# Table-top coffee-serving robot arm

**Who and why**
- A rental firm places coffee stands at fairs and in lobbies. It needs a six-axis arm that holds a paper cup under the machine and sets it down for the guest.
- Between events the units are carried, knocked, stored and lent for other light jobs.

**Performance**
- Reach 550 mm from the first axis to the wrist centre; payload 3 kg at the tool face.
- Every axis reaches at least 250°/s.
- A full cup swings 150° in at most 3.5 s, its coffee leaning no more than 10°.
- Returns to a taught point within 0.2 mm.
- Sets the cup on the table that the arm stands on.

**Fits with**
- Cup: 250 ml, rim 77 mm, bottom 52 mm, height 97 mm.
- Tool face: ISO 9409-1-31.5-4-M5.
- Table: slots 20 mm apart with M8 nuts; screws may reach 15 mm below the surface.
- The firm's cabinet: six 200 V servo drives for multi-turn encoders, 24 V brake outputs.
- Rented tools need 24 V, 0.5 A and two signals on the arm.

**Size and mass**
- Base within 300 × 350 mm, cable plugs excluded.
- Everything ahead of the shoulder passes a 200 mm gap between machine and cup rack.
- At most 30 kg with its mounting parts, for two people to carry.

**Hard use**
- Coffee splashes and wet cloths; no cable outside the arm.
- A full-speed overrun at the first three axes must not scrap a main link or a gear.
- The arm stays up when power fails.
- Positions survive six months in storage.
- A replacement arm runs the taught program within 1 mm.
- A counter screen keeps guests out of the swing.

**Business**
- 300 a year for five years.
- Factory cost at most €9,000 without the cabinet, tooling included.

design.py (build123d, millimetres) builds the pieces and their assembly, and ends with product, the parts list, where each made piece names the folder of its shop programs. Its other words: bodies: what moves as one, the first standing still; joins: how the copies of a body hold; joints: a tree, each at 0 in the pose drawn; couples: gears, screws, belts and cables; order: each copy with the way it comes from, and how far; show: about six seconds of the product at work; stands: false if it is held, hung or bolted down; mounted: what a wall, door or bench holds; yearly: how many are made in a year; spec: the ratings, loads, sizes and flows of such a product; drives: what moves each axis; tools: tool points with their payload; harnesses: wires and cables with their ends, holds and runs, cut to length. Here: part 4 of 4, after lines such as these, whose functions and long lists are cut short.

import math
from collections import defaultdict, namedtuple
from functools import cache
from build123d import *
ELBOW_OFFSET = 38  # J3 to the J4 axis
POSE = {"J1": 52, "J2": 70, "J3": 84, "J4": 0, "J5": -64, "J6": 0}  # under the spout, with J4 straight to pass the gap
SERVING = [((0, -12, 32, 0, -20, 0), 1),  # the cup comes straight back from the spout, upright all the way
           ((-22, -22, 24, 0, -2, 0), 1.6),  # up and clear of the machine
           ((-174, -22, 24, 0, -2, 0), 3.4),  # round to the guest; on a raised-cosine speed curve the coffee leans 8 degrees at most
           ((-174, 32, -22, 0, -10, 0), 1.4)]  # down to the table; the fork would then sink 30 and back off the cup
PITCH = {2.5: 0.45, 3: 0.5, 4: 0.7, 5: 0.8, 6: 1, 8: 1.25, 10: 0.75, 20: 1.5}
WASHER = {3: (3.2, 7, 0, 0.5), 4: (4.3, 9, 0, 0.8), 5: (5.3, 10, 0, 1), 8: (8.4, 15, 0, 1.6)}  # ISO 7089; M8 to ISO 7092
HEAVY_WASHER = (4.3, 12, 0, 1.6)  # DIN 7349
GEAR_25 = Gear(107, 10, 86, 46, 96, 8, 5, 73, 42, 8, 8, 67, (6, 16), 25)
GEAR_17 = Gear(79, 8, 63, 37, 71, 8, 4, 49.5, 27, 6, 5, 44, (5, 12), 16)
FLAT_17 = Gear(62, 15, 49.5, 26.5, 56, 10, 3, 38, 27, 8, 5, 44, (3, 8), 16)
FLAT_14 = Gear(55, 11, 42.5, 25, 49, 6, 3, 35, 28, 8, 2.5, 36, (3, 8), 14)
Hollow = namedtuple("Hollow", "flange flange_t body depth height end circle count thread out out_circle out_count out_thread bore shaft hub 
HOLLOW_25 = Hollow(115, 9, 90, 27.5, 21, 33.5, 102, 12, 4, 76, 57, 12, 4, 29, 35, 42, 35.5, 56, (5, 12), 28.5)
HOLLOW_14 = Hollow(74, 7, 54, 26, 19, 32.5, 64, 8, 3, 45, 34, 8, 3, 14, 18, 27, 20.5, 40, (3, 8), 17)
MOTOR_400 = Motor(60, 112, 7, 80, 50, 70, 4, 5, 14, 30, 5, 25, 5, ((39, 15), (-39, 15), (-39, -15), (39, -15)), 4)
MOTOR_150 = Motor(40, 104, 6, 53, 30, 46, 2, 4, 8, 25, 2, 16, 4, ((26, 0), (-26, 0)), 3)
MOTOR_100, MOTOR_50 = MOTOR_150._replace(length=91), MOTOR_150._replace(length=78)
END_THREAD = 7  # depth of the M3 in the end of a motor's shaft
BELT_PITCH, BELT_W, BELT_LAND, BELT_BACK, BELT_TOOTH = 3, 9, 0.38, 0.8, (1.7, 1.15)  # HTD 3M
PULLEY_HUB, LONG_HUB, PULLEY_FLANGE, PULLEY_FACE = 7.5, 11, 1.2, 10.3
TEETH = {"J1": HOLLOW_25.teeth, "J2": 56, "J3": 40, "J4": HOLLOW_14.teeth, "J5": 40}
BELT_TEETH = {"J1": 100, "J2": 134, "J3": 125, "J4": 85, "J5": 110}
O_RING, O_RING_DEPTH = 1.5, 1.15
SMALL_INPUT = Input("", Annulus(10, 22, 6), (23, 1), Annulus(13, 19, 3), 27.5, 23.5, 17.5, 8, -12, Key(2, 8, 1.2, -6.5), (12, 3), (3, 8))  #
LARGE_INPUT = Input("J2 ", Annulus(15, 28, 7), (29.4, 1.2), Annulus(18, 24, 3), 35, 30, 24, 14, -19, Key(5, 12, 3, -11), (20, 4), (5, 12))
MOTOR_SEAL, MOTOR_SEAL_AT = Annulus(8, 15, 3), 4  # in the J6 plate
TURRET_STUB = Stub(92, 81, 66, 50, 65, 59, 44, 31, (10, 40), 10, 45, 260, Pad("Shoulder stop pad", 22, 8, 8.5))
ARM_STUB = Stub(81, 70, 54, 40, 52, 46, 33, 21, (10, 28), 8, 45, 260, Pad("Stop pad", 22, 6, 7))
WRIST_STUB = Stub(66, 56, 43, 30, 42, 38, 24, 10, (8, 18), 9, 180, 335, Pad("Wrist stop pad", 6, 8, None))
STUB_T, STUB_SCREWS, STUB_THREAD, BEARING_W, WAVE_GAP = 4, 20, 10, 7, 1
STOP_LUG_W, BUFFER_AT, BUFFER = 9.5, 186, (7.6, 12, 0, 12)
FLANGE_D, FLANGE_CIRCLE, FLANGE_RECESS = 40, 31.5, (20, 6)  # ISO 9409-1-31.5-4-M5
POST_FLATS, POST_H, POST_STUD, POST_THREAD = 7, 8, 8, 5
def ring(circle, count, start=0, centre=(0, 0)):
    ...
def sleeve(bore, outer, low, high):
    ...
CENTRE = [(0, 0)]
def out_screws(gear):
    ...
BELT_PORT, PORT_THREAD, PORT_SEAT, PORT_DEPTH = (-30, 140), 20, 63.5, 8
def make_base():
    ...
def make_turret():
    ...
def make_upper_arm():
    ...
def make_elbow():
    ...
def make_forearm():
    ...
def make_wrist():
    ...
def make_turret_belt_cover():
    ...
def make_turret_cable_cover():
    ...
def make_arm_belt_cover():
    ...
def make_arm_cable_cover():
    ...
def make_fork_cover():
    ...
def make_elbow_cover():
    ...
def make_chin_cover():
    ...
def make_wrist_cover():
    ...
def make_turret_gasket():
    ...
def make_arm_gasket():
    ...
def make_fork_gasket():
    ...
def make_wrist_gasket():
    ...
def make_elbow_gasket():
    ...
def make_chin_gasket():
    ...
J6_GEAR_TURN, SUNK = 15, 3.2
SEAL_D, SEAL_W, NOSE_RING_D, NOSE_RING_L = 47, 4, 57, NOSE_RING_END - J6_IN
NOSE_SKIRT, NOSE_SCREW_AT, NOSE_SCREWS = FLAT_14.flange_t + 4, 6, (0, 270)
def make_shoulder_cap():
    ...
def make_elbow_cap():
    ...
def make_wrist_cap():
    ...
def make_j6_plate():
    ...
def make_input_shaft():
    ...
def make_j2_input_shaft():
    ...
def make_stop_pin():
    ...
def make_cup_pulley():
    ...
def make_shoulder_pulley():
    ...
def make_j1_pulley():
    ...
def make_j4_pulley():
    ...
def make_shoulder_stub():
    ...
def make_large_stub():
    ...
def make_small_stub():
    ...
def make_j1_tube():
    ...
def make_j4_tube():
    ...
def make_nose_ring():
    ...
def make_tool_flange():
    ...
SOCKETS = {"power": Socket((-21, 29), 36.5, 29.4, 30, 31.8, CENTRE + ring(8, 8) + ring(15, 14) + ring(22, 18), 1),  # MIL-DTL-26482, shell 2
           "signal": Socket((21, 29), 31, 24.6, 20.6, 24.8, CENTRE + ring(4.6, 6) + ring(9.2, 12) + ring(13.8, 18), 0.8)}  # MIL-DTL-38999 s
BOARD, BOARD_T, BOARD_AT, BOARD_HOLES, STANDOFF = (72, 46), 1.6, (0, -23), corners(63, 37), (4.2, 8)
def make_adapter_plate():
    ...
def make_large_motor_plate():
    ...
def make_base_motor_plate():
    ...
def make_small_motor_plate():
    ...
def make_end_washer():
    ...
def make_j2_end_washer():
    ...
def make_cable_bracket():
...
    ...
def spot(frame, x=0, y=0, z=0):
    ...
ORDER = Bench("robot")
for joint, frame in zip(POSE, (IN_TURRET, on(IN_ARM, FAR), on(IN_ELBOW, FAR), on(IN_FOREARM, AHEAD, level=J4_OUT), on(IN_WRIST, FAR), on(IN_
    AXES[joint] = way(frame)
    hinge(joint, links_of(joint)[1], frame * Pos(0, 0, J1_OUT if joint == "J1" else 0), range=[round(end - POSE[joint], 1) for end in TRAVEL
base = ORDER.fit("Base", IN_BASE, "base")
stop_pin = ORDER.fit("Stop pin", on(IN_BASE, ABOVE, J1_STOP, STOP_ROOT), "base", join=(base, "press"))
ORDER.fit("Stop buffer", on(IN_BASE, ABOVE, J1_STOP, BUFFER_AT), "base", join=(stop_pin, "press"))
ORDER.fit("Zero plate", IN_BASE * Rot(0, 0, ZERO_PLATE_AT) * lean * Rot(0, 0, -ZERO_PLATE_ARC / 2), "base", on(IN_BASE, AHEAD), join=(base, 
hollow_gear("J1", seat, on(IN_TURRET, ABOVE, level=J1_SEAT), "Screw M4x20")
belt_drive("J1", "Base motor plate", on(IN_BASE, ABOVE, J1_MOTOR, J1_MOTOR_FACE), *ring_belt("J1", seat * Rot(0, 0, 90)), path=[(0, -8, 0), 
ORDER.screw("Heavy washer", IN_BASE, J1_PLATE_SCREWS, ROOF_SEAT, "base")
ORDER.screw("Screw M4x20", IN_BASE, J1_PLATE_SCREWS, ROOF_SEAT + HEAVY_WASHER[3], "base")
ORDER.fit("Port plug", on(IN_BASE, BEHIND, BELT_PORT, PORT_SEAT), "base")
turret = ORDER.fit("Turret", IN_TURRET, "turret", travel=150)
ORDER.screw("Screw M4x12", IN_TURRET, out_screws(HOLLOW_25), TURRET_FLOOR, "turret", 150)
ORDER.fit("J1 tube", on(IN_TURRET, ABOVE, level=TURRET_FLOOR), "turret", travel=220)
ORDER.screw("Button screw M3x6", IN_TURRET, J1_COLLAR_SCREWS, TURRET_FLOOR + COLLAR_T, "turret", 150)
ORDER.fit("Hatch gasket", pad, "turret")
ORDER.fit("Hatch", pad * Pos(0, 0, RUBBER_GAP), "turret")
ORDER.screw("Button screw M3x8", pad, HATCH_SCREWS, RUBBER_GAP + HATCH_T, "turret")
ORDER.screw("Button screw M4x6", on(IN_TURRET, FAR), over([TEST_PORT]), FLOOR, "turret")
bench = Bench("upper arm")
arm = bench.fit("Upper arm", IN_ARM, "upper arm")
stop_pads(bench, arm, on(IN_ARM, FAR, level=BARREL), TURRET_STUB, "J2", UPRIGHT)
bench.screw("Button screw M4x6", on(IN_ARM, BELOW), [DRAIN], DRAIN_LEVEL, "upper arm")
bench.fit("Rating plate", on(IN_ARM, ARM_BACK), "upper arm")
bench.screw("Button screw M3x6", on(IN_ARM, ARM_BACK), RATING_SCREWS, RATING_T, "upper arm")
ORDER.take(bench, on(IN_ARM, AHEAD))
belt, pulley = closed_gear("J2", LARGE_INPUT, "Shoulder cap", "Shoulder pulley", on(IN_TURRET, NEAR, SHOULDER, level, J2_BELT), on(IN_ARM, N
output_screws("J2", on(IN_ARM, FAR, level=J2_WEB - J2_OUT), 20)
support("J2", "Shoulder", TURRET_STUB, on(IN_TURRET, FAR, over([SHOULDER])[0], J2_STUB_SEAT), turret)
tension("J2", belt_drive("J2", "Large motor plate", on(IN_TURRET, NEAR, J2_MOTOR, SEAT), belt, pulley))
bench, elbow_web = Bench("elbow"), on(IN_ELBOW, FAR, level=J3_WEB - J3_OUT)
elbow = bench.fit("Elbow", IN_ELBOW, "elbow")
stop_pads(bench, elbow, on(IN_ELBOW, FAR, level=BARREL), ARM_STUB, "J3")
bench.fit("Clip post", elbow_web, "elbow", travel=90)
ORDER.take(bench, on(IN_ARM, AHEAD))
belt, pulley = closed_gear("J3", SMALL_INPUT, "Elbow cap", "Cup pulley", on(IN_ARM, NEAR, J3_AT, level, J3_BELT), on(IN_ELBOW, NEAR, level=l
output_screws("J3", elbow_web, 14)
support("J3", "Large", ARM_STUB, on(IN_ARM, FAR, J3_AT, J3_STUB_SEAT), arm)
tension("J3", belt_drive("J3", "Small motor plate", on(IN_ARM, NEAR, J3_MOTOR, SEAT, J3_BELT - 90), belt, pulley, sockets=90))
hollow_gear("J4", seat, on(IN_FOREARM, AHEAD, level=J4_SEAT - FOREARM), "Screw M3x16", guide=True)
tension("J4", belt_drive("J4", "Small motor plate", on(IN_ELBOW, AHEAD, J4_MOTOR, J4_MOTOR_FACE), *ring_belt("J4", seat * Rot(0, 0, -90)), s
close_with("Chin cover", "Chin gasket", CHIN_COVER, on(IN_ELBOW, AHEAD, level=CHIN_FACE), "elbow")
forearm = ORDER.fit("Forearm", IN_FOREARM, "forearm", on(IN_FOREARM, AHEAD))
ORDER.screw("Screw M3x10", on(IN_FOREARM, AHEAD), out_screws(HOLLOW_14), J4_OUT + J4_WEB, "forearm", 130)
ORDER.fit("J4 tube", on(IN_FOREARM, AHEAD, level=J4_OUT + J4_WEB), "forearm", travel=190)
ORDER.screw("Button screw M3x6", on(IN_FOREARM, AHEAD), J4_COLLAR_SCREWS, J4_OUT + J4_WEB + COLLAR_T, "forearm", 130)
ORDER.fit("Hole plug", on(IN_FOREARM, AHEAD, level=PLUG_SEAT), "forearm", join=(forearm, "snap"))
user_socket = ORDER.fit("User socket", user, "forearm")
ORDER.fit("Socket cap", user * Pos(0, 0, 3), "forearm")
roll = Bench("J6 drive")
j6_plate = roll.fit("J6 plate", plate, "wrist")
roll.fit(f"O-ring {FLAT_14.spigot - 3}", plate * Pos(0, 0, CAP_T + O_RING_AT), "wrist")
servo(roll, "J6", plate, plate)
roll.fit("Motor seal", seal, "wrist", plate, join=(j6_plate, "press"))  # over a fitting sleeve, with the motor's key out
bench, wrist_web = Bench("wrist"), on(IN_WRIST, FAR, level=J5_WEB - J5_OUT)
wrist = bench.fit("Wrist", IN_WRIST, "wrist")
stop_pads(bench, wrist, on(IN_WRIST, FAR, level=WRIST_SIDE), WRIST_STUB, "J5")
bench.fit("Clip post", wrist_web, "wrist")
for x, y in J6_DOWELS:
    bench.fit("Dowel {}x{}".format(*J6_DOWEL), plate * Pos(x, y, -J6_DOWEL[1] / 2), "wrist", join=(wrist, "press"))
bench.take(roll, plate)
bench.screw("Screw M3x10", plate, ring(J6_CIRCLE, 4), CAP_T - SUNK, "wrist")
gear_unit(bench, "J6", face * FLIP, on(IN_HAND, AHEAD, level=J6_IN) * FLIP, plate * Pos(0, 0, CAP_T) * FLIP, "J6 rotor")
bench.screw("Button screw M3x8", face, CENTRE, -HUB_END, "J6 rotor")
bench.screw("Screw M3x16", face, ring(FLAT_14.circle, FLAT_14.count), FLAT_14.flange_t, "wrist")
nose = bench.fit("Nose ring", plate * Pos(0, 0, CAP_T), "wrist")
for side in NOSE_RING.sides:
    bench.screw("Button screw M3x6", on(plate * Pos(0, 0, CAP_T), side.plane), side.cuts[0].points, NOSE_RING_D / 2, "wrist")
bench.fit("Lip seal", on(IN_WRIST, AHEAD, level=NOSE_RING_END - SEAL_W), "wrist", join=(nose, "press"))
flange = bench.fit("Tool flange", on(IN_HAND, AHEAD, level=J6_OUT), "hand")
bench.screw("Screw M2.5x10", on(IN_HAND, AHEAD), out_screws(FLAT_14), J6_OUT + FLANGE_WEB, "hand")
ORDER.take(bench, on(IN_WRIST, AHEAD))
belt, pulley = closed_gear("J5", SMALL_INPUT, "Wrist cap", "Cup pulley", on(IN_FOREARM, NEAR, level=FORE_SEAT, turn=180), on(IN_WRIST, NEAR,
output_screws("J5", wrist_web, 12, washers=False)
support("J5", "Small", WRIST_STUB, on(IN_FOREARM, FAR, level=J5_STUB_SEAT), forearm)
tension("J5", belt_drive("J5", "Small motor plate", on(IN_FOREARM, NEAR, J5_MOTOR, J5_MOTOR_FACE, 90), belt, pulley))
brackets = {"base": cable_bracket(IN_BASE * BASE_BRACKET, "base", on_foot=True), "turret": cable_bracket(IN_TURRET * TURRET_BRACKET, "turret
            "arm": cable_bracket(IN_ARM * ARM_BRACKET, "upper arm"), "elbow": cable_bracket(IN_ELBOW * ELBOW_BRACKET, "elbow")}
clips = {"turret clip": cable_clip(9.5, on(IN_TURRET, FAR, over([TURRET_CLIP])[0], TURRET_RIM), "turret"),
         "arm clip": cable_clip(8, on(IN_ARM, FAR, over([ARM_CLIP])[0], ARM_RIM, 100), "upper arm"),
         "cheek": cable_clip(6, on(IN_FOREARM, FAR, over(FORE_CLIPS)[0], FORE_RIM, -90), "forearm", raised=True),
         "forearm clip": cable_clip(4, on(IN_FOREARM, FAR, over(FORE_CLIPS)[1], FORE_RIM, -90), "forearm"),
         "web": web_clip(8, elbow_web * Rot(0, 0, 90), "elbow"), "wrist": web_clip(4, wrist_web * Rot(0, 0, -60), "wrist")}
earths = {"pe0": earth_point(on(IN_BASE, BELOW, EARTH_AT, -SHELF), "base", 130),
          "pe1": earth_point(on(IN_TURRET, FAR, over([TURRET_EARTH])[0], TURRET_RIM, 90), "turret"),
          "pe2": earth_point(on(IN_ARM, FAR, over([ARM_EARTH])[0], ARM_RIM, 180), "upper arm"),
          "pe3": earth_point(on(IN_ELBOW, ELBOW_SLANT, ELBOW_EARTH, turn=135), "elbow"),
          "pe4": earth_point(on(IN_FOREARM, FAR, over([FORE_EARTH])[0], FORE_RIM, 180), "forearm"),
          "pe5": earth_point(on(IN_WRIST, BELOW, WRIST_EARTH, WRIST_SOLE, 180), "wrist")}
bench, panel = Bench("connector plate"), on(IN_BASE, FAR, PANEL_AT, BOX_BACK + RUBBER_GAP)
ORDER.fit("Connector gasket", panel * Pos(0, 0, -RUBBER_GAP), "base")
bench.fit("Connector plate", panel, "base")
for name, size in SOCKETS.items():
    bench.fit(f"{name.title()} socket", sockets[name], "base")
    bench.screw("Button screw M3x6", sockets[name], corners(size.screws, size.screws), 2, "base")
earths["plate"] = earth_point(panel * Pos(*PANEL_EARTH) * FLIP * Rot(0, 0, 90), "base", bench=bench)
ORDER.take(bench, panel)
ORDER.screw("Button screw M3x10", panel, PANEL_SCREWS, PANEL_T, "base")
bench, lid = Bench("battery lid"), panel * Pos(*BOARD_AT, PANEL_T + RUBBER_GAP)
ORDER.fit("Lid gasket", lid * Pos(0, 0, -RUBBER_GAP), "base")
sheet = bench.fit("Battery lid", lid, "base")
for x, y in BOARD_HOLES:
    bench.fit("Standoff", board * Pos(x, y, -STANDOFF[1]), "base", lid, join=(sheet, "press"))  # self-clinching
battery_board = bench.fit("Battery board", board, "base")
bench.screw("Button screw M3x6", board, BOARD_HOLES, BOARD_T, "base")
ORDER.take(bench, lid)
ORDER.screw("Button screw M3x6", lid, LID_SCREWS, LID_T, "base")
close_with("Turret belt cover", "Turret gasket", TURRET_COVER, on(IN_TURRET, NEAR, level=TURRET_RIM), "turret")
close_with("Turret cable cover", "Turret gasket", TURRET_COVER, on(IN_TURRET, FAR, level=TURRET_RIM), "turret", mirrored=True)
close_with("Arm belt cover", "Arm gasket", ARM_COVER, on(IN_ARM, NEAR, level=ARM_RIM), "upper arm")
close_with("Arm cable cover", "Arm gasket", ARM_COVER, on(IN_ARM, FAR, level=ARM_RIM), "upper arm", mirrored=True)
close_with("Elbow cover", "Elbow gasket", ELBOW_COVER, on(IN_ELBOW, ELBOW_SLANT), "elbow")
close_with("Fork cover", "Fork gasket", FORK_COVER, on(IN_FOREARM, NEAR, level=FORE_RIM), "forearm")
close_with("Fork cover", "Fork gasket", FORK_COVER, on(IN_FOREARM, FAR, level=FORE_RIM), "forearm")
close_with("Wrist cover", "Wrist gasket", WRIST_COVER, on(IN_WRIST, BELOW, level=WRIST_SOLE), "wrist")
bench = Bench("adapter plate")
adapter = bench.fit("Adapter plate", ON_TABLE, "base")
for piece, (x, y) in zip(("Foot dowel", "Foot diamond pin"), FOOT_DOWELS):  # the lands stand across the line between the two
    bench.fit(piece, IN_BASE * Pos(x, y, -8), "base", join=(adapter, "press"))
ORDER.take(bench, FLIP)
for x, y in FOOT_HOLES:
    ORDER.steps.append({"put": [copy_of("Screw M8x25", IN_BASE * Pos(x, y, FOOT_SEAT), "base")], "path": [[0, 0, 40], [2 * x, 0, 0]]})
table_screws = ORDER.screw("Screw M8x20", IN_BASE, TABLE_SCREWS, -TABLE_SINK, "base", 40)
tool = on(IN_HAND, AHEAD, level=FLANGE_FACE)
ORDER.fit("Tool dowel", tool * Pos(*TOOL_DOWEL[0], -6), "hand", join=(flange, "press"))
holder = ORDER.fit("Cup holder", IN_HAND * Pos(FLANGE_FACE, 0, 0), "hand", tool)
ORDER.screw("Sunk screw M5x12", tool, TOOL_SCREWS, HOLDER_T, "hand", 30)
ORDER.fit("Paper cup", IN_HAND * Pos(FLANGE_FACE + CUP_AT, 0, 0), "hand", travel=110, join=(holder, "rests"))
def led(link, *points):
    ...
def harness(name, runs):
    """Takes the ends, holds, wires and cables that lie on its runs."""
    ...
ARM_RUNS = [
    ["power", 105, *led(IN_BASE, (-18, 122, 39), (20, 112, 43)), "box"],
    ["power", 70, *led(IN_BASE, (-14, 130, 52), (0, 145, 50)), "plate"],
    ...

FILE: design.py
WRIST_RUNS = [
    ["power_wrist", 55, *led(IN_ELBOW, (-35, -12, 47), (-21, -8, 54)), "elbow"],
    ["signal_wrist", 60, *led(IN_ELBOW, (-35, 12, 47), (-21, 8, 54)), "elbow"],
    ["elbow", 220, *led(IN_ELBOW, (10, 0, 36), (27, 0, ELBOW_OFFSET)), *led(IN_FOREARM, (-158, 0, 0), (-140, 8, 6), (-132, 26, 16), (-124, 45, 18)), "cheek"],
    ["cheek", 51, "forearm clip"],
    ["cheek", 58, *led(IN_FOREARM, (-76, 46, 14), (-67, 37, 6)), "m5"],
    ["cheek", 62, *led(IN_FOREARM, (-76, 49, 17), (-65, 45, 8), (-72, 41, -1)), "e5"],
    ["cheek", 96, *led(IN_FOREARM, (-80, 44, 18), (-80, 30, 22), (-82, 8, 22), (-80, -12, 14)), "user"],
    ["forearm clip", 56, *led(IN_FOREARM, (-65, 51, 3), (-68, 50, -9)), "pe4"],
    ["forearm clip", 160, *led(IN_FOREARM, (-26, 55, 4), (-9, 57, 1), (0, 47, 0)), *led(IN_WRIST, (0, 31, 0), (0, 15, 1), (0, 5, 10), (-10, 4, 21), (-21, 4, 11), (-17, 4, -1)), "wrist"],
    ["wrist", 24, "sole"],
    ["sole", 48, *led(IN_WRIST, (26, 4, -37), (42, 1, -37)), "m6"],
    ["sole", 34, *led(IN_WRIST, (20, 1, -33), (30, 0, -34)), "e6"],
    ["sole", 64, *led(IN_WRIST, (26, 5, -37), (48, 5, -38)), "pe5"]]
HARNESSES = [harness("Arm harness", ARM_RUNS), harness("Wrist harness", WRIST_RUNS)]

# ---------------------------------------------------------------- parts list
def made(material, finish, *names):
    return {name: {"folder": name.lower().replace(" ", "_"), "material": material, "finish": finish} for name in names}


def unit(name, material, finish, grams, **more):
    return {"bought": name, "material": material, "finish": finish, "grams": grams, **more}


def thread(d, start, end, points=CENTRE, male=False, pitch=None):
    return [{"male": male, "d": d, "pitch": pitch or PITCH[d], "from": [round(x, 3), round(y, 3), start], "to": [round(x, 3), round(y, 3), end]} for x, y in points]


def radial_threads(d, start, end, z, angles):
    return [{"male": False, "d": d, "pitch": PITCH[d], "from": spot(Rot(0, 0, angle), start, 0, z), "to": spot(Rot(0, 0, angle), end, 0, z)} for angle in angles]


def pulley_piece(teeth, bore, grams, hub=PULLEY_HUB, flanges="two flanges"):
    return unit(f"timing pulley HTD 3M, {teeth} teeth, 9 mm belt, {flanges}, bore {bore} with keyway", "aluminium 6061", "aluminium", grams,
                threads=radial_threads(4, bore / 2, bore / 2 + 8, hub / 2, (0, 90)))


def gear_pieces(joint, name, grams):
    gear, piece = DRIVE[joint][:2]
    if isinstance(gear, Hollow):
        output, hub = thread(gear.out_thread, gear.height, gear.height - 1.5 * gear.out_thread, out_screws(gear)), thread(3, -gear.end, 4.5 - gear.end, ring(gear.hub_circle, 6))
    else:
        output, hub = thread(gear.out_thread, -gear.length, gear.out_thread + 4 - gear.length, out_screws(gear)), []
    nose = radial_threads(3, gear.flange / 2, gear.flange / 2 - 6, -NOSE_SCREW_AT, [J6_GEAR_TURN - angle for angle in NOSE_SCREWS if gear is FLAT_14])
    rim = thread(gear.thread, 0, -gear.flange_t, ring(gear.circle, gear.count)) if gear is FLAT_17 else []
    return {f"{piece} housing": unit(name, "alloy steel", "grey steel", grams[0], threads=nose + rim),
            f"{piece} output": unit(name, "bearing steel", "bright steel", grams[1], threads=output),
            f"{piece} wave generator": unit(name, "alloy steel", "bright steel", grams[2], threads=hub)}


def motor_pieces(watts, motor, rating, grams):
    name = f"AC servo motor 200 V {watts} W, {rating}, 3000 rpm (6000 at most), 24 V brake, 17 bit multi-turn encoder"
    return {f"Motor {watts} W": unit(name, "aluminium", "black paint", grams[0]),
            f"Motor {watts} W rotor": unit(name, "steel", "bright steel", grams[1], threads=thread(3, motor.reach, motor.reach - END_THREAD))}


def bearing_pieces(size, name, grams):
    return {f"{size} bearing {part}": unit(f"deep groove ball bearing {name}", "bearing steel", "ground steel", mass) for part, mass in zip(("outer", "inner"), grams)}


STANDARDS = {"Screw": "ISO4762", "Button screw": "ISO7380", "Sunk screw": "ISO10642", "Set screw": "ISO4026", "Washer": "ISO7089", "Dowel": "ISO2338"}
WHITE = "#ecebe6 paint"
PIECES = {
    **made("aluminium A356", WHITE, "Base", "Turret", "Upper arm", "Elbow", "Forearm", "Wrist"),
    **made("ABS V0", WHITE, "Turret belt cover", "Turret cable cover", "Arm belt cover", "Arm cable cover", "Fork cover", "Elbow cover", "Chin cover", "Wrist cover"),
    **made("PA12", "white plastic", "Cup holder"),
    **made("foam", "light grey plastic", "Turret gasket", "Arm gasket", "Fork gasket", "Elbow gasket", "Wrist gasket", "Chin gasket"),
    **made("rubber NBR", "black rubber", "Hatch gasket", "Connector gasket", "Lid gasket"),
    **made("aluminium 3003-H14", "aluminium", "Shoulder stop pad"),
    **made("aluminium 1050-H14", "aluminium", "Stop pad"),
    **made("rubber", "black rubber", "Wrist stop pad"),  # polyurethane rubber, 90 Shore A
    **made("aluminium 6061-T6", "aluminium", "Adapter plate", "Shoulder cap", "Elbow cap", "Wrist cap", "Shoulder pulley", "Cup pulley", "J1 pulley", "J4 pulley"),
    **made("aluminium 6061-T6", WHITE, "J6 plate", "Nose ring"),
    **made("aluminium 5052-H32", WHITE, "Hatch", "Zero plate"),
    **made("aluminium 5052-H32", "black paint", "Rating plate"),
    **made("steel C45", "blackened steel", "Input shaft", "J2 input shaft", "Shoulder stub", "Large stub", "Small stub"),
    **made("alloy steel 42CrMo4", "blackened steel", "Stop pin"),  # as sold, about 30 HRC
    **made("stainless steel 303", "stainless steel", "Tool flange"),
    **made("acetal (POM)", "white plastic", "J1 tube", "J4 tube"),
    **made("mild steel S235", "zinc steel", "Base motor plate", "Large motor plate", "Small motor plate", "End washer", "J2 end washer"),
    **made("steel DC01", "zinc steel", "Cable bracket", "Connector plate", "Battery lid", "Belt guide"),
    **made("FR4", "green plastic", "Battery board"),
    **gear_pieces("J1", "strain wave reducer, hollow-shaft unit, size 25 (SHF-25-80-2UH pattern), 80 to 1, 63 N m, bore 29, piloted output", (1428, 420, 200)),
    **gear_pieces("J2", "strain wave reducer, cup unit 25 (CSF-25-100-2UH pattern), 100 to 1, 67 N m, crossed roller output, rigid wave generator", (930, 460, 110)),
    **gear_pieces("J3", "strain wave reducer, high-torque cup unit 17 (CSG-17-80-2UH pattern), 80 to 1, 29 N m, crossed roller output, rigid wave generator", (440, 190, 50)),
    **gear_pieces("J4", "strain wave reducer, high-torque hollow-shaft unit, size 14 (SHG-14-80-2UH pattern), 80 to 1, 10 N m, bore 14, piloted output", (483, 142, 74)),
    **gear_pieces("J5", "strain wave reducer, flat cup unit 17 (CSD-17-100-2UH pattern), 100 to 1, 16 N m, crossed roller output, rigid wave generator", (300, 120, 40)),
    **gear_pieces("J6", "strain wave reducer, flat cup unit 14 (CSD-14-100-2UH pattern), 100 to 1, 5.4 N m, crossed roller output, rigid wave generator", (180, 75, 45)),
    **motor_pieces(400, MOTOR_400, "1.27 N m, 2.6 A", (1200, 300)),
    **motor_pieces(150, MOTOR_150, "0.48 N m, 1.5 A", (660, 140)),
    **motor_pieces(100, MOTOR_100, "0.32 N m, 1 A", (540, 110)),
    **motor_pieces(50, MOTOR_50, "0.16 N m, 0.6 A", (420, 80)),
    "Motor pulley 56 bore 14": pulley_piece(56, 14, 78),
    "Motor pulley 40 bore 8": pulley_piece(40, 8, 42),
    "J4 motor pulley": pulley_piece(40, 8, 42, LONG_HUB, "one flange"),
    **{f"{joint} belt": unit(f"timing belt HTD 3M, 9 wide, endless, {teeth * BELT_PITCH} long", "rubber", "black rubber", round(0.06 * teeth), flexible=True) for joint, teeth in BELT_TEETH.items()},
    **bearing_pieces("Input", "6900-2RZ, 10 x 22 x 6", (7, 3)),
    **bearing_pieces("J2 input", "6902-2RZ, 15 x 28 x 7", (11, 5)),
    **bearing_pieces("Small", "6806-2RS, 30 x 42 x 7", (12, 12)),
    **bearing_pieces("Large", "6808-2RS, 40 x 52 x 7", (16, 16)),
    **bearing_pieces("Shoulder", "6810-2RS, 50 x 65 x 7", (26, 26)),
    "Shoulder wave washer": unit("wave spring washer 59 x 64.5 x 0.4, free height 3", "spring steel", "blackened steel", 1.7, flexible=True),
    "Large wave washer": unit("wave spring washer 46 x 51.5 x 0.4, free height 2.5", "spring steel", "blackened steel", 1.4, flexible=True),
    "Small wave washer": unit("wave spring washer 36 x 41.5 x 0.4, free height 2", "spring steel", "blackened steel", 1.1, flexible=True),
    "Input wave washer": unit("wave spring washer 17.5 x 21.5 x 0.4, free height 1.5", "spring steel", "blackened steel", 0.4, flexible=True),
    "J2 input wave washer": unit("wave spring washer 23 x 27.5 x 0.4, free height 2", "spring steel", "blackened steel", 0.6, flexible=True),
    "Shim": unit("shim ring 10 x 16 x 1, steel, DIN 988", "mild steel", "bright steel", 1),
    "J2 shim": unit("shim ring 15 x 21 x 1, steel, DIN 988", "mild steel", "bright steel", 1.3),
    "Circlip": unit("bore circlip DIN 472 22 x 1, groove 23 x 1.1", "spring steel", "blackened steel", 1, flexible=True),
    "J2 circlip": unit("bore circlip DIN 472 28 x 1.2, groove 29.4 x 1.3", "spring steel", "blackened steel", 1.8, flexible=True),
    **{f"O-ring {gear.spigot - 3}": {"bought": f"ORING {gear.spigot - 3}x{O_RING}"} for gear in (GEAR_25, GEAR_17, FLAT_14)},
    "Lip seal": unit("rotary shaft seal 40 x 47 x 4, nbr", "rubber", "black rubber", 3),
    **{name: unit("rotary shaft seal {} x {} x {}, nbr".format(*seal), "rubber", "black rubber", grams)
       for name, seal, grams in (("Input seal", SMALL_INPUT.seal, 1), ("J2 input seal", LARGE_INPUT.seal, 1.4), ("Motor seal", MOTOR_SEAL, 0.8))},
    "Key": unit("parallel key DIN6885 A 2 x 2 x 8, steel C45", "steel C45", "bright steel", 0.24),
    "J2 key": unit("parallel key DIN6885 A 5 x 5 x 12, steel C45", "steel C45", "bright steel", 2.1),
    "Heavy washer": unit("heavy washer DIN 7349 M4, 12 x 1.6, zinc steel", "mild steel", "zinc steel", 1.2),
    "Port plug": unit("blanking plug M20 x 1.5 with sealing lip, head 24", "pa66", "white plastic", 4, threads=thread(PORT_THREAD, 0, -PORT_DEPTH, male=True)),
    "Earth lock washer": unit("serrated lock washer DIN 6798 A M4", "spring steel", "zinc steel", 0.13),
    "Stop buffer": unit("buffer sleeve 12 x 12 for an 8 mm pin, polyurethane 90 Shore A", "rubber", "black rubber", 1),
    **{name: unit("hardened dowel pin {} m6 x {}, steel, ISO 8735".format(*stub.pin), "hardened steel, 60 HRC", "ground steel", grams)
       for name, stub, grams in (("J2 stop pin", TURRET_STUB, 23), ("J3 stop pin", ARM_STUB, 15), ("J5 stop pin", WRIST_STUB, 6))},
    "Foot dowel": {"bought": "ISO2338 6x14"},
    "Foot diamond pin": unit("diamond locating pin 6 x 14, steel, shank m6 x 8, head 5.98 with lands of 1", "hardened steel, 60 HRC", "ground steel", 2.5),
    "Tool dowel": {"bought": "ISO2338 5x10"},
    "Standoff": {"bought": "STANDOFF M3x8"},
    **{f"P-clip {d}": unit(f"nylon P-clip {d} mm, 10 wide, M4, black", "pa6", "black plastic", 0.7, flexible=True) for d in (4, 6, 8, 9.5)},
    "Clip post": unit("hex standoff male-female M4 x 8 + 8, 7 AF, brass", "brass", "nickel", 3, threads=thread(4, 0, -POST_STUD, male=True) + thread(4, POST_H, POST_H - POST_THREAD)),
    "Hole plug": unit("hole plug 42 mm, flat head 45, panel 4", "pa66", "white plastic", 4),
    "Power socket": unit("circular connector MIL-DTL-26482 20-41, series 2 flange receptacle with gasket, 41 crimp pins size 20 for AWG20-24, 600 V, 7.5 A", "aluminium", "nickel", 35),
    "Signal socket": unit("circular connector MIL-DTL-38999 15-35, series I flange receptacle with gasket, 37 crimp pins size 22D for AWG22-28, 400 V, 5 A", "aluminium", "nickel", 22),
    "User socket": unit("circular connector M8 A, 4 pins, screw-in socket, 30 V, 3 A", "brass", "nickel", 6, threads=thread(10, 0, -USER_TAIL, male=True) + thread(8, 3, -4, pitch=1)),
    "Socket cap": unit("screw cap for M8 socket", "pa66", "white plastic", 1, threads=thread(8, 0, -5, male=True, pitch=1)),
    "Paper cup": unit("paper cup 250 ml", "card", "#f1eee2 plastic", 7, prop=True),
    **{name: {"bought": f"{STANDARDS[kind]} {size}", "finish": "stainless steel" if kind in ("Washer", "Sunk screw", "Dowel") or name.startswith("Button screw M3") else "blackened steel"}
       for name in PLACES for kind, _, size in [name.rpartition(" ")] if kind in STANDARDS},
    "Washer M8": unit("small washer ISO7092 M8, 15 x 1.6, hardened steel, 300 HV", "steel C45", "zinc steel", 1.5)}


def copies(piece, part):
    return [place * part for place in PLACES[piece]]


if __name__ == "__main__":
    assembly = Compound(children=[
        *copies("Base", make_base()),  # Base
        *copies("Turret", make_turret()),  # Turret
        *copies("Upper arm", make_upper_arm()),  # Upper arm
        *copies("Elbow", make_elbow()),  # Elbow
        *copies("Forearm", make_forearm()),  # Forearm
        *copies("Wrist", make_wrist()),  # Wrist
        *copies("Turret belt cover", make_turret_belt_cover()),  # Turret belt cover
        *copies("Turret cable cover", make_turret_cable_cover()),  # Turret cable cover
        *copies("Arm belt cover", make_arm_belt_cover()),  # Arm belt cover
        *copies("Arm cable cover", make_arm_cable_cover()),  # Arm cable cover
        *copies("Fork cover", make_fork_cover()),  # Fork cover
        *copies("Elbow cover", make_elbow_cover()),  # Elbow cover
        *copies("Chin cover", make_chin_cover()),  # Chin cover
        *copies("Wrist cover", make_wrist_cover()),  # Wrist cover
        *copies("Cup holder", make_cup_holder()),  # Cup holder
        *copies("Turret gasket", make_turret_gasket()),  # Turret gasket
        *copies("Arm gasket", make_arm_gasket()),  # Arm gasket
        *copies("Fork gasket", make_fork_gasket()),  # Fork gasket
        *copies("Elbow gasket", make_elbow_gasket()),  # Elbow gasket
        *copies("Wrist gasket", make_wrist_gasket()),  # Wrist gasket
        *copies("Chin gasket", make_chin_gasket()),  # Chin gasket
        *copies("Hatch gasket", make_hatch_gasket()),  # Hatch gasket
        *copies("Connector gasket", make_connector_gasket()),  # Connector gasket
        *copies("Lid gasket", make_lid_gasket()),  # Lid gasket
        *copies("Shoulder stop pad", make_shoulder_stop_pad()),  # Shoulder stop pad
        *copies("Stop pad", make_stop_pad()),  # Stop pad
        *copies("Wrist stop pad", make_wrist_stop_pad()),  # Wrist stop pad
        *copies("Adapter plate", make_adapter_plate()),  # Adapter plate
        *copies("Shoulder cap", make_shoulder_cap()),  # Shoulder cap
        *copies("Elbow cap", make_elbow_cap()),  # Elbow cap
        *copies("Wrist cap", make_wrist_cap()),  # Wrist cap
        *copies("Shoulder pulley", make_shoulder_pulley()),  # Shoulder pulley
        *copies("Cup pulley", make_cup_pulley()),  # Cup pulley
        *copies("J1 pulley", make_j1_pulley()),  # J1 pulley
        *copies("J4 pulley", make_j4_pulley()),  # J4 pulley
        *copies("J6 plate", make_j6_plate()),  # J6 plate
        *copies("Nose ring", make_nose_ring()),  # Nose ring
        *copies("Hatch", make_hatch()),  # Hatch
        *copies("Zero plate", make_zero_plate()),  # Zero plate
        *copies("Rating plate", make_rating_plate()),  # Rating plate
        *copies("Input shaft", make_input_shaft()),  # Input shaft
        *copies("J2 input shaft", make_j2_input_shaft()),  # J2 input shaft
        *copies("Stop pin", make_stop_pin()),  # Stop pin
        *copies("Shoulder stub", make_shoulder_stub()),  # Shoulder stub
        *copies("Large stub", make_large_stub()),  # Large stub
        *copies("Small stub", make_small_stub()),  # Small stub
        *copies("Tool flange", make_tool_flange()),  # Tool flange
        *copies("J1 tube", make_j1_tube()),  # J1 tube
        *copies("J4 tube", make_j4_tube()),  # J4 tube
        *copies("End washer", make_end_washer()),  # End washer
        *copies("J2 end washer", make_j2_end_washer()),  # J2 end washer
        *copies("Base motor plate", make_base_motor_plate()),  # Base motor plate
        *copies("Large motor plate", make_large_motor_plate()),  # Large motor plate
        *copies("Small motor plate", make_small_motor_plate()),  # Small motor plate
        *copies("Cable bracket", make_cable_bracket()),  # Cable bracket
        *copies("Connector plate", make_connector_plate()),  # Connector plate
        *copies("Battery lid", make_battery_lid()),  # Battery lid
        *copies("Belt guide", make_belt_guide()),  # Belt guide
        *copies("Battery board", make_battery_board()),  # Battery board
        *copies("J1 gear housing", make_hollow_housing(HOLLOW_25)),  # J1 gear housing
        *copies("J1 gear output", make_hollow_output(HOLLOW_25)),  # J1 gear output
        *copies("J1 gear wave generator", make_hollow_shaft(HOLLOW_25)),  # J1 gear wave generator
        *copies("J2 gear housing", make_gear_housing(GEAR_25)),  # J2 gear housing
        *copies("J2 gear output", make_gear_output(GEAR_25)),  # J2 gear output
        *copies("J2 gear wave generator", make_wave_generator(GEAR_25, LARGE_INPUT)),  # J2 gear wave generator
        *copies("J3 gear housing", make_gear_housing(GEAR_17)),  # J3 gear housing
        *copies("J3 gear output", make_gear_output(GEAR_17)),  # J3 gear output
        *copies("J3 gear wave generator", make_wave_generator(GEAR_17)),  # J3 gear wave generator
        *copies("J4 gear housing", make_hollow_housing(HOLLOW_14)),  # J4 gear housing
        *copies("J4 gear output", make_hollow_output(HOLLOW_14)),  # J4 gear output
        *copies("J4 gear wave generator", make_hollow_shaft(HOLLOW_14)),  # J4 gear wave generator
        *copies("J5 gear housing", make_gear_housing(FLAT_17)),  # J5 gear housing
        *copies("J5 gear output", make_gear_output(FLAT_17)),  # J5 gear output
        *copies("J5 gear wave generator", make_wave_generator(FLAT_17)),  # J5 gear wave generator
        *copies("J6 gear housing", make_gear_housing(FLAT_14)),  # J6 gear housing
        *copies("J6 gear output", make_gear_output(FLAT_14)),  # J6 gear output
        *copies("J6 gear wave generator", make_wave_generator(FLAT_14)),  # J6 gear wave generator
        *copies("Motor 400 W", make_motor_case(MOTOR_400)),  # Motor 400 W
        *copies("Motor 400 W rotor", make_motor_rotor(MOTOR_400)),  # Motor 400 W rotor
        *copies("Motor 150 W", make_motor_case(MOTOR_150)),  # Motor 150 W
        *copies("Motor 150 W rotor", make_motor_rotor(MOTOR_150)),  # Motor 150 W rotor
        *copies("Motor 100 W", make_motor_case(MOTOR_100)),  # Motor 100 W
        *copies("Motor 100 W rotor", make_motor_rotor(MOTOR_100)),  # Motor 100 W rotor
        *copies("Motor 50 W", make_motor_case(MOTOR_50)),  # Motor 50 W
        *copies("Motor 50 W rotor", make_motor_rotor(MOTOR_50)),  # Motor 50 W rotor
        *copies("Motor pulley 56 bore 14", make_motor_pulley(TEETH["J1"], MOTOR_400)),  # Motor pulley 56 bore 14
        *copies("Motor pulley 40 bore 8", make_motor_pulley(TEETH["J3"], MOTOR_150)),  # Motor pulley 40 bore 8
        *copies("J4 motor pulley", make_motor_pulley(TEETH["J4"], MOTOR_100, LONG_HUB)),  # J4 motor pulley
        *copies("J1 belt", make_belt("J1")),  # J1 belt
        *copies("J2 belt", make_belt("J2")),  # J2 belt
        *copies("J3 belt", make_belt("J3")),  # J3 belt
        *copies("J4 belt", make_belt("J4")),  # J4 belt
        *copies("J5 belt", make_belt("J5")),  # J5 belt
        *copies("Input bearing outer", make_outer_ring(*SMALL_INPUT.bearing)),  # Input bearing outer

        *copies("Input bearing inner", make_inner_ring(*SMALL_INPUT.bearing)),  # Input bearing inner
        *copies("J2 input bearing outer", make_outer_ring(*LARGE_INPUT.bearing)),  # J2 input bearing outer
        *copies("J2 input bearing inner", make_inner_ring(*LARGE_INPUT.bearing)),  # J2 input bearing inner
        *copies("Small bearing outer", make_outer_ring(WRIST_STUB.journal, WRIST_STUB.seat, BEARING_W)),  # Small bearing outer
        *copies("Small bearing inner", make_inner_ring(WRIST_STUB.journal, WRIST_STUB.seat, BEARING_W)),  # Small bearing inner
        *copies("Large bearing outer", make_outer_ring(ARM_STUB.journal, ARM_STUB.seat, BEARING_W)),  # Large bearing outer
        *copies("Large bearing inner", make_inner_ring(ARM_STUB.journal, ARM_STUB.seat, BEARING_W)),  # Large bearing inner
        *copies("Shoulder bearing outer", make_outer_ring(TURRET_STUB.journal, TURRET_STUB.seat, BEARING_W)),  # Shoulder bearing outer
        *copies("Shoulder bearing inner", make_inner_ring(TURRET_STUB.journal, TURRET_STUB.seat, BEARING_W)),  # Shoulder bearing inner
        *copies("Shoulder wave washer", make_wave_washer(TURRET_STUB.seat)),  # Shoulder wave washer
        *copies("Large wave washer", make_wave_washer(ARM_STUB.seat)),  # Large wave washer
        *copies("Small wave washer", make_wave_washer(WRIST_STUB.seat)),  # Small wave washer
        *copies("Input wave washer", make_wave_washer(SMALL_INPUT.bearing.outer, 4.5)),  # Input wave washer
        *copies("J2 input wave washer", make_wave_washer(LARGE_INPUT.bearing.outer, 5)),  # J2 input wave washer
        *copies("Shim", make_shim(SMALL_INPUT)),  # Shim
        *copies("J2 shim", make_shim(LARGE_INPUT)),  # J2 shim
        *copies("Circlip", make_circlip(SMALL_INPUT)),  # Circlip
        *copies("J2 circlip", make_circlip(LARGE_INPUT)),  # J2 circlip
        *copies("O-ring 64", make_o_ring(GEAR_25)),  # O-ring 64
        *copies("O-ring 41", make_o_ring(GEAR_17)),  # O-ring 41
        *copies("O-ring 33", make_o_ring(FLAT_14)),  # O-ring 33
        *copies("Lip seal", make_lip_seal(FLANGE_D, SEAL_D, SEAL_W)),  # Lip seal
        *copies("Input seal", make_lip_seal(*SMALL_INPUT.seal)),  # Input seal
        *copies("J2 input seal", make_lip_seal(*LARGE_INPUT.seal)),  # J2 input seal
        *copies("Motor seal", make_lip_seal(*MOTOR_SEAL)),  # Motor seal
        *copies("Key", make_key(SMALL_INPUT)),  # Key
        *copies("J2 key", make_key(LARGE_INPUT)),  # J2 key
        *copies("Heavy washer", sleeve(*HEAVY_WASHER)),  # Heavy washer
        *copies("Port plug", make_port_plug()),  # Port plug
        *copies("Earth lock washer", make_earth_lock_washer()),  # Earth lock washer
        *copies("Stop buffer", sleeve(*BUFFER)),  # Stop buffer
        *copies("J2 stop pin", make_stop_dowel(TURRET_STUB)),  # J2 stop pin
        *copies("J3 stop pin", make_stop_dowel(ARM_STUB)),  # J3 stop pin
        *copies("J5 stop pin", make_stop_dowel(WRIST_STUB)),  # J5 stop pin
        *copies("Dowel 3x8", make_dowel(3, 8)),  # Dowel 3x8
        *copies("Dowel 5x12", make_dowel(5, 12)),  # Dowel 5x12
        *copies("Dowel 6x16", make_dowel(6, 16)),  # Dowel 6x16
        *copies("Foot dowel", make_dowel(6, 14)),  # Foot dowel
        *copies("Foot diamond pin", make_diamond_pin(6, 14, 8)),  # Foot diamond pin
        *copies("Tool dowel", make_dowel(5, 10)),  # Tool dowel
        *copies("Standoff", sleeve(3, STANDOFF[0], 0, STANDOFF[1])),  # Standoff
        *copies("P-clip 4", make_p_clip(4)),  # P-clip 4
        *copies("P-clip 6", make_p_clip(6)),  # P-clip 6
        *copies("P-clip 8", make_p_clip(8)),  # P-clip 8
        *copies("P-clip 9.5", make_p_clip(9.5)),  # P-clip 9.5
        *copies("Clip post", make_clip_post()),  # Clip post
        *copies("Hole plug", make_hole_plug()),  # Hole plug
        *copies("Power socket", make_base_socket(SOCKETS["power"])),  # Power socket
        *copies("Signal socket", make_base_socket(SOCKETS["signal"])),  # Signal socket
        *copies("User socket", make_user_socket()),  # User socket
        *copies("Socket cap", make_socket_cap()),  # Socket cap
        *copies("Paper cup", make_cup()),  # Paper cup
        *copies("Button screw M3x6", make_button_screw(3, 6)),  # Button screw M3x6
        *copies("Button screw M3x8", make_button_screw(3, 8)),  # Button screw M3x8
        *copies("Button screw M3x10", make_button_screw(3, 10)),  # Button screw M3x10
        *copies("Button screw M4x6", make_button_screw(4, 6)),  # Button screw M4x6
        *copies("Button screw M4x10", make_button_screw(4, 10)),  # Button screw M4x10
        *copies("Screw M2.5x10", make_screw(2.5, 10)),  # Screw M2.5x10
        *copies("Screw M3x8", make_screw(3, 8)),  # Screw M3x8
        *copies("Screw M3x10", make_screw(3, 10)),  # Screw M3x10
        *copies("Screw M3x16", make_screw(3, 16)),  # Screw M3x16
        *copies("Screw M4x10", make_screw(4, 10)),  # Screw M4x10
        *copies("Screw M4x12", make_screw(4, 12)),  # Screw M4x12
        *copies("Screw M4x20", make_screw(4, 20)),  # Screw M4x20
        *copies("Screw M5x12", make_screw(5, 12)),  # Screw M5x12
        *copies("Screw M5x14", make_screw(5, 14)),  # Screw M5x14
        *copies("Screw M5x25", make_screw(5, 25)),  # Screw M5x25
        *copies("Screw M8x20", make_screw(8, 20)),  # Screw M8x20
        *copies("Screw M8x25", make_screw(8, 25)),  # Screw M8x25
        *copies("Set screw M4x6", make_set_screw(4, 6)),  # Set screw M4x6
        *copies("Set screw M6x6", make_set_screw(6, 6)),  # Set screw M6x6
        *copies("Sunk screw M3x6", make_sunk_screw(3, 6)),  # Sunk screw M3x6
        *copies("Sunk screw M5x12", make_sunk_screw(5, 12)),  # Sunk screw M5x12
        *copies("Washer M3", sleeve(*WASHER[3])),  # Washer M3
        *copies("Washer M4", sleeve(*WASHER[4])),  # Washer M4
        *copies("Washer M5", sleeve(*WASHER[5])),  # Washer M5
        *copies("Washer M8", sleeve(*WASHER[8])),  # Washer M8
    ])

product = {
    "name": "Table-top six-axis robot arm with cup holder",
    "yearly": 300,
    "pieces": PIECES,
    "bodies": BODIES,
    "joins": JOINS,
    "joints": JOINTS,
    "couples": COUPLES,
    "drives": sorted(DRIVES, key=lambda drive: drive["joint"]),
    "tools": [{"on": flange, "at": spot(tool), "payload_kg": 3}],
    "harnesses": HARNESSES,
    "order": ORDER.steps,
    "show": [{"move": dict(zip(POSE, angles)), "seconds": seconds} for angles, seconds in SERVING],
    "stands": False,
    "mounted": [adapter, *table_screws],
    "spec": {"grams": 23500, "volts": 200},
}
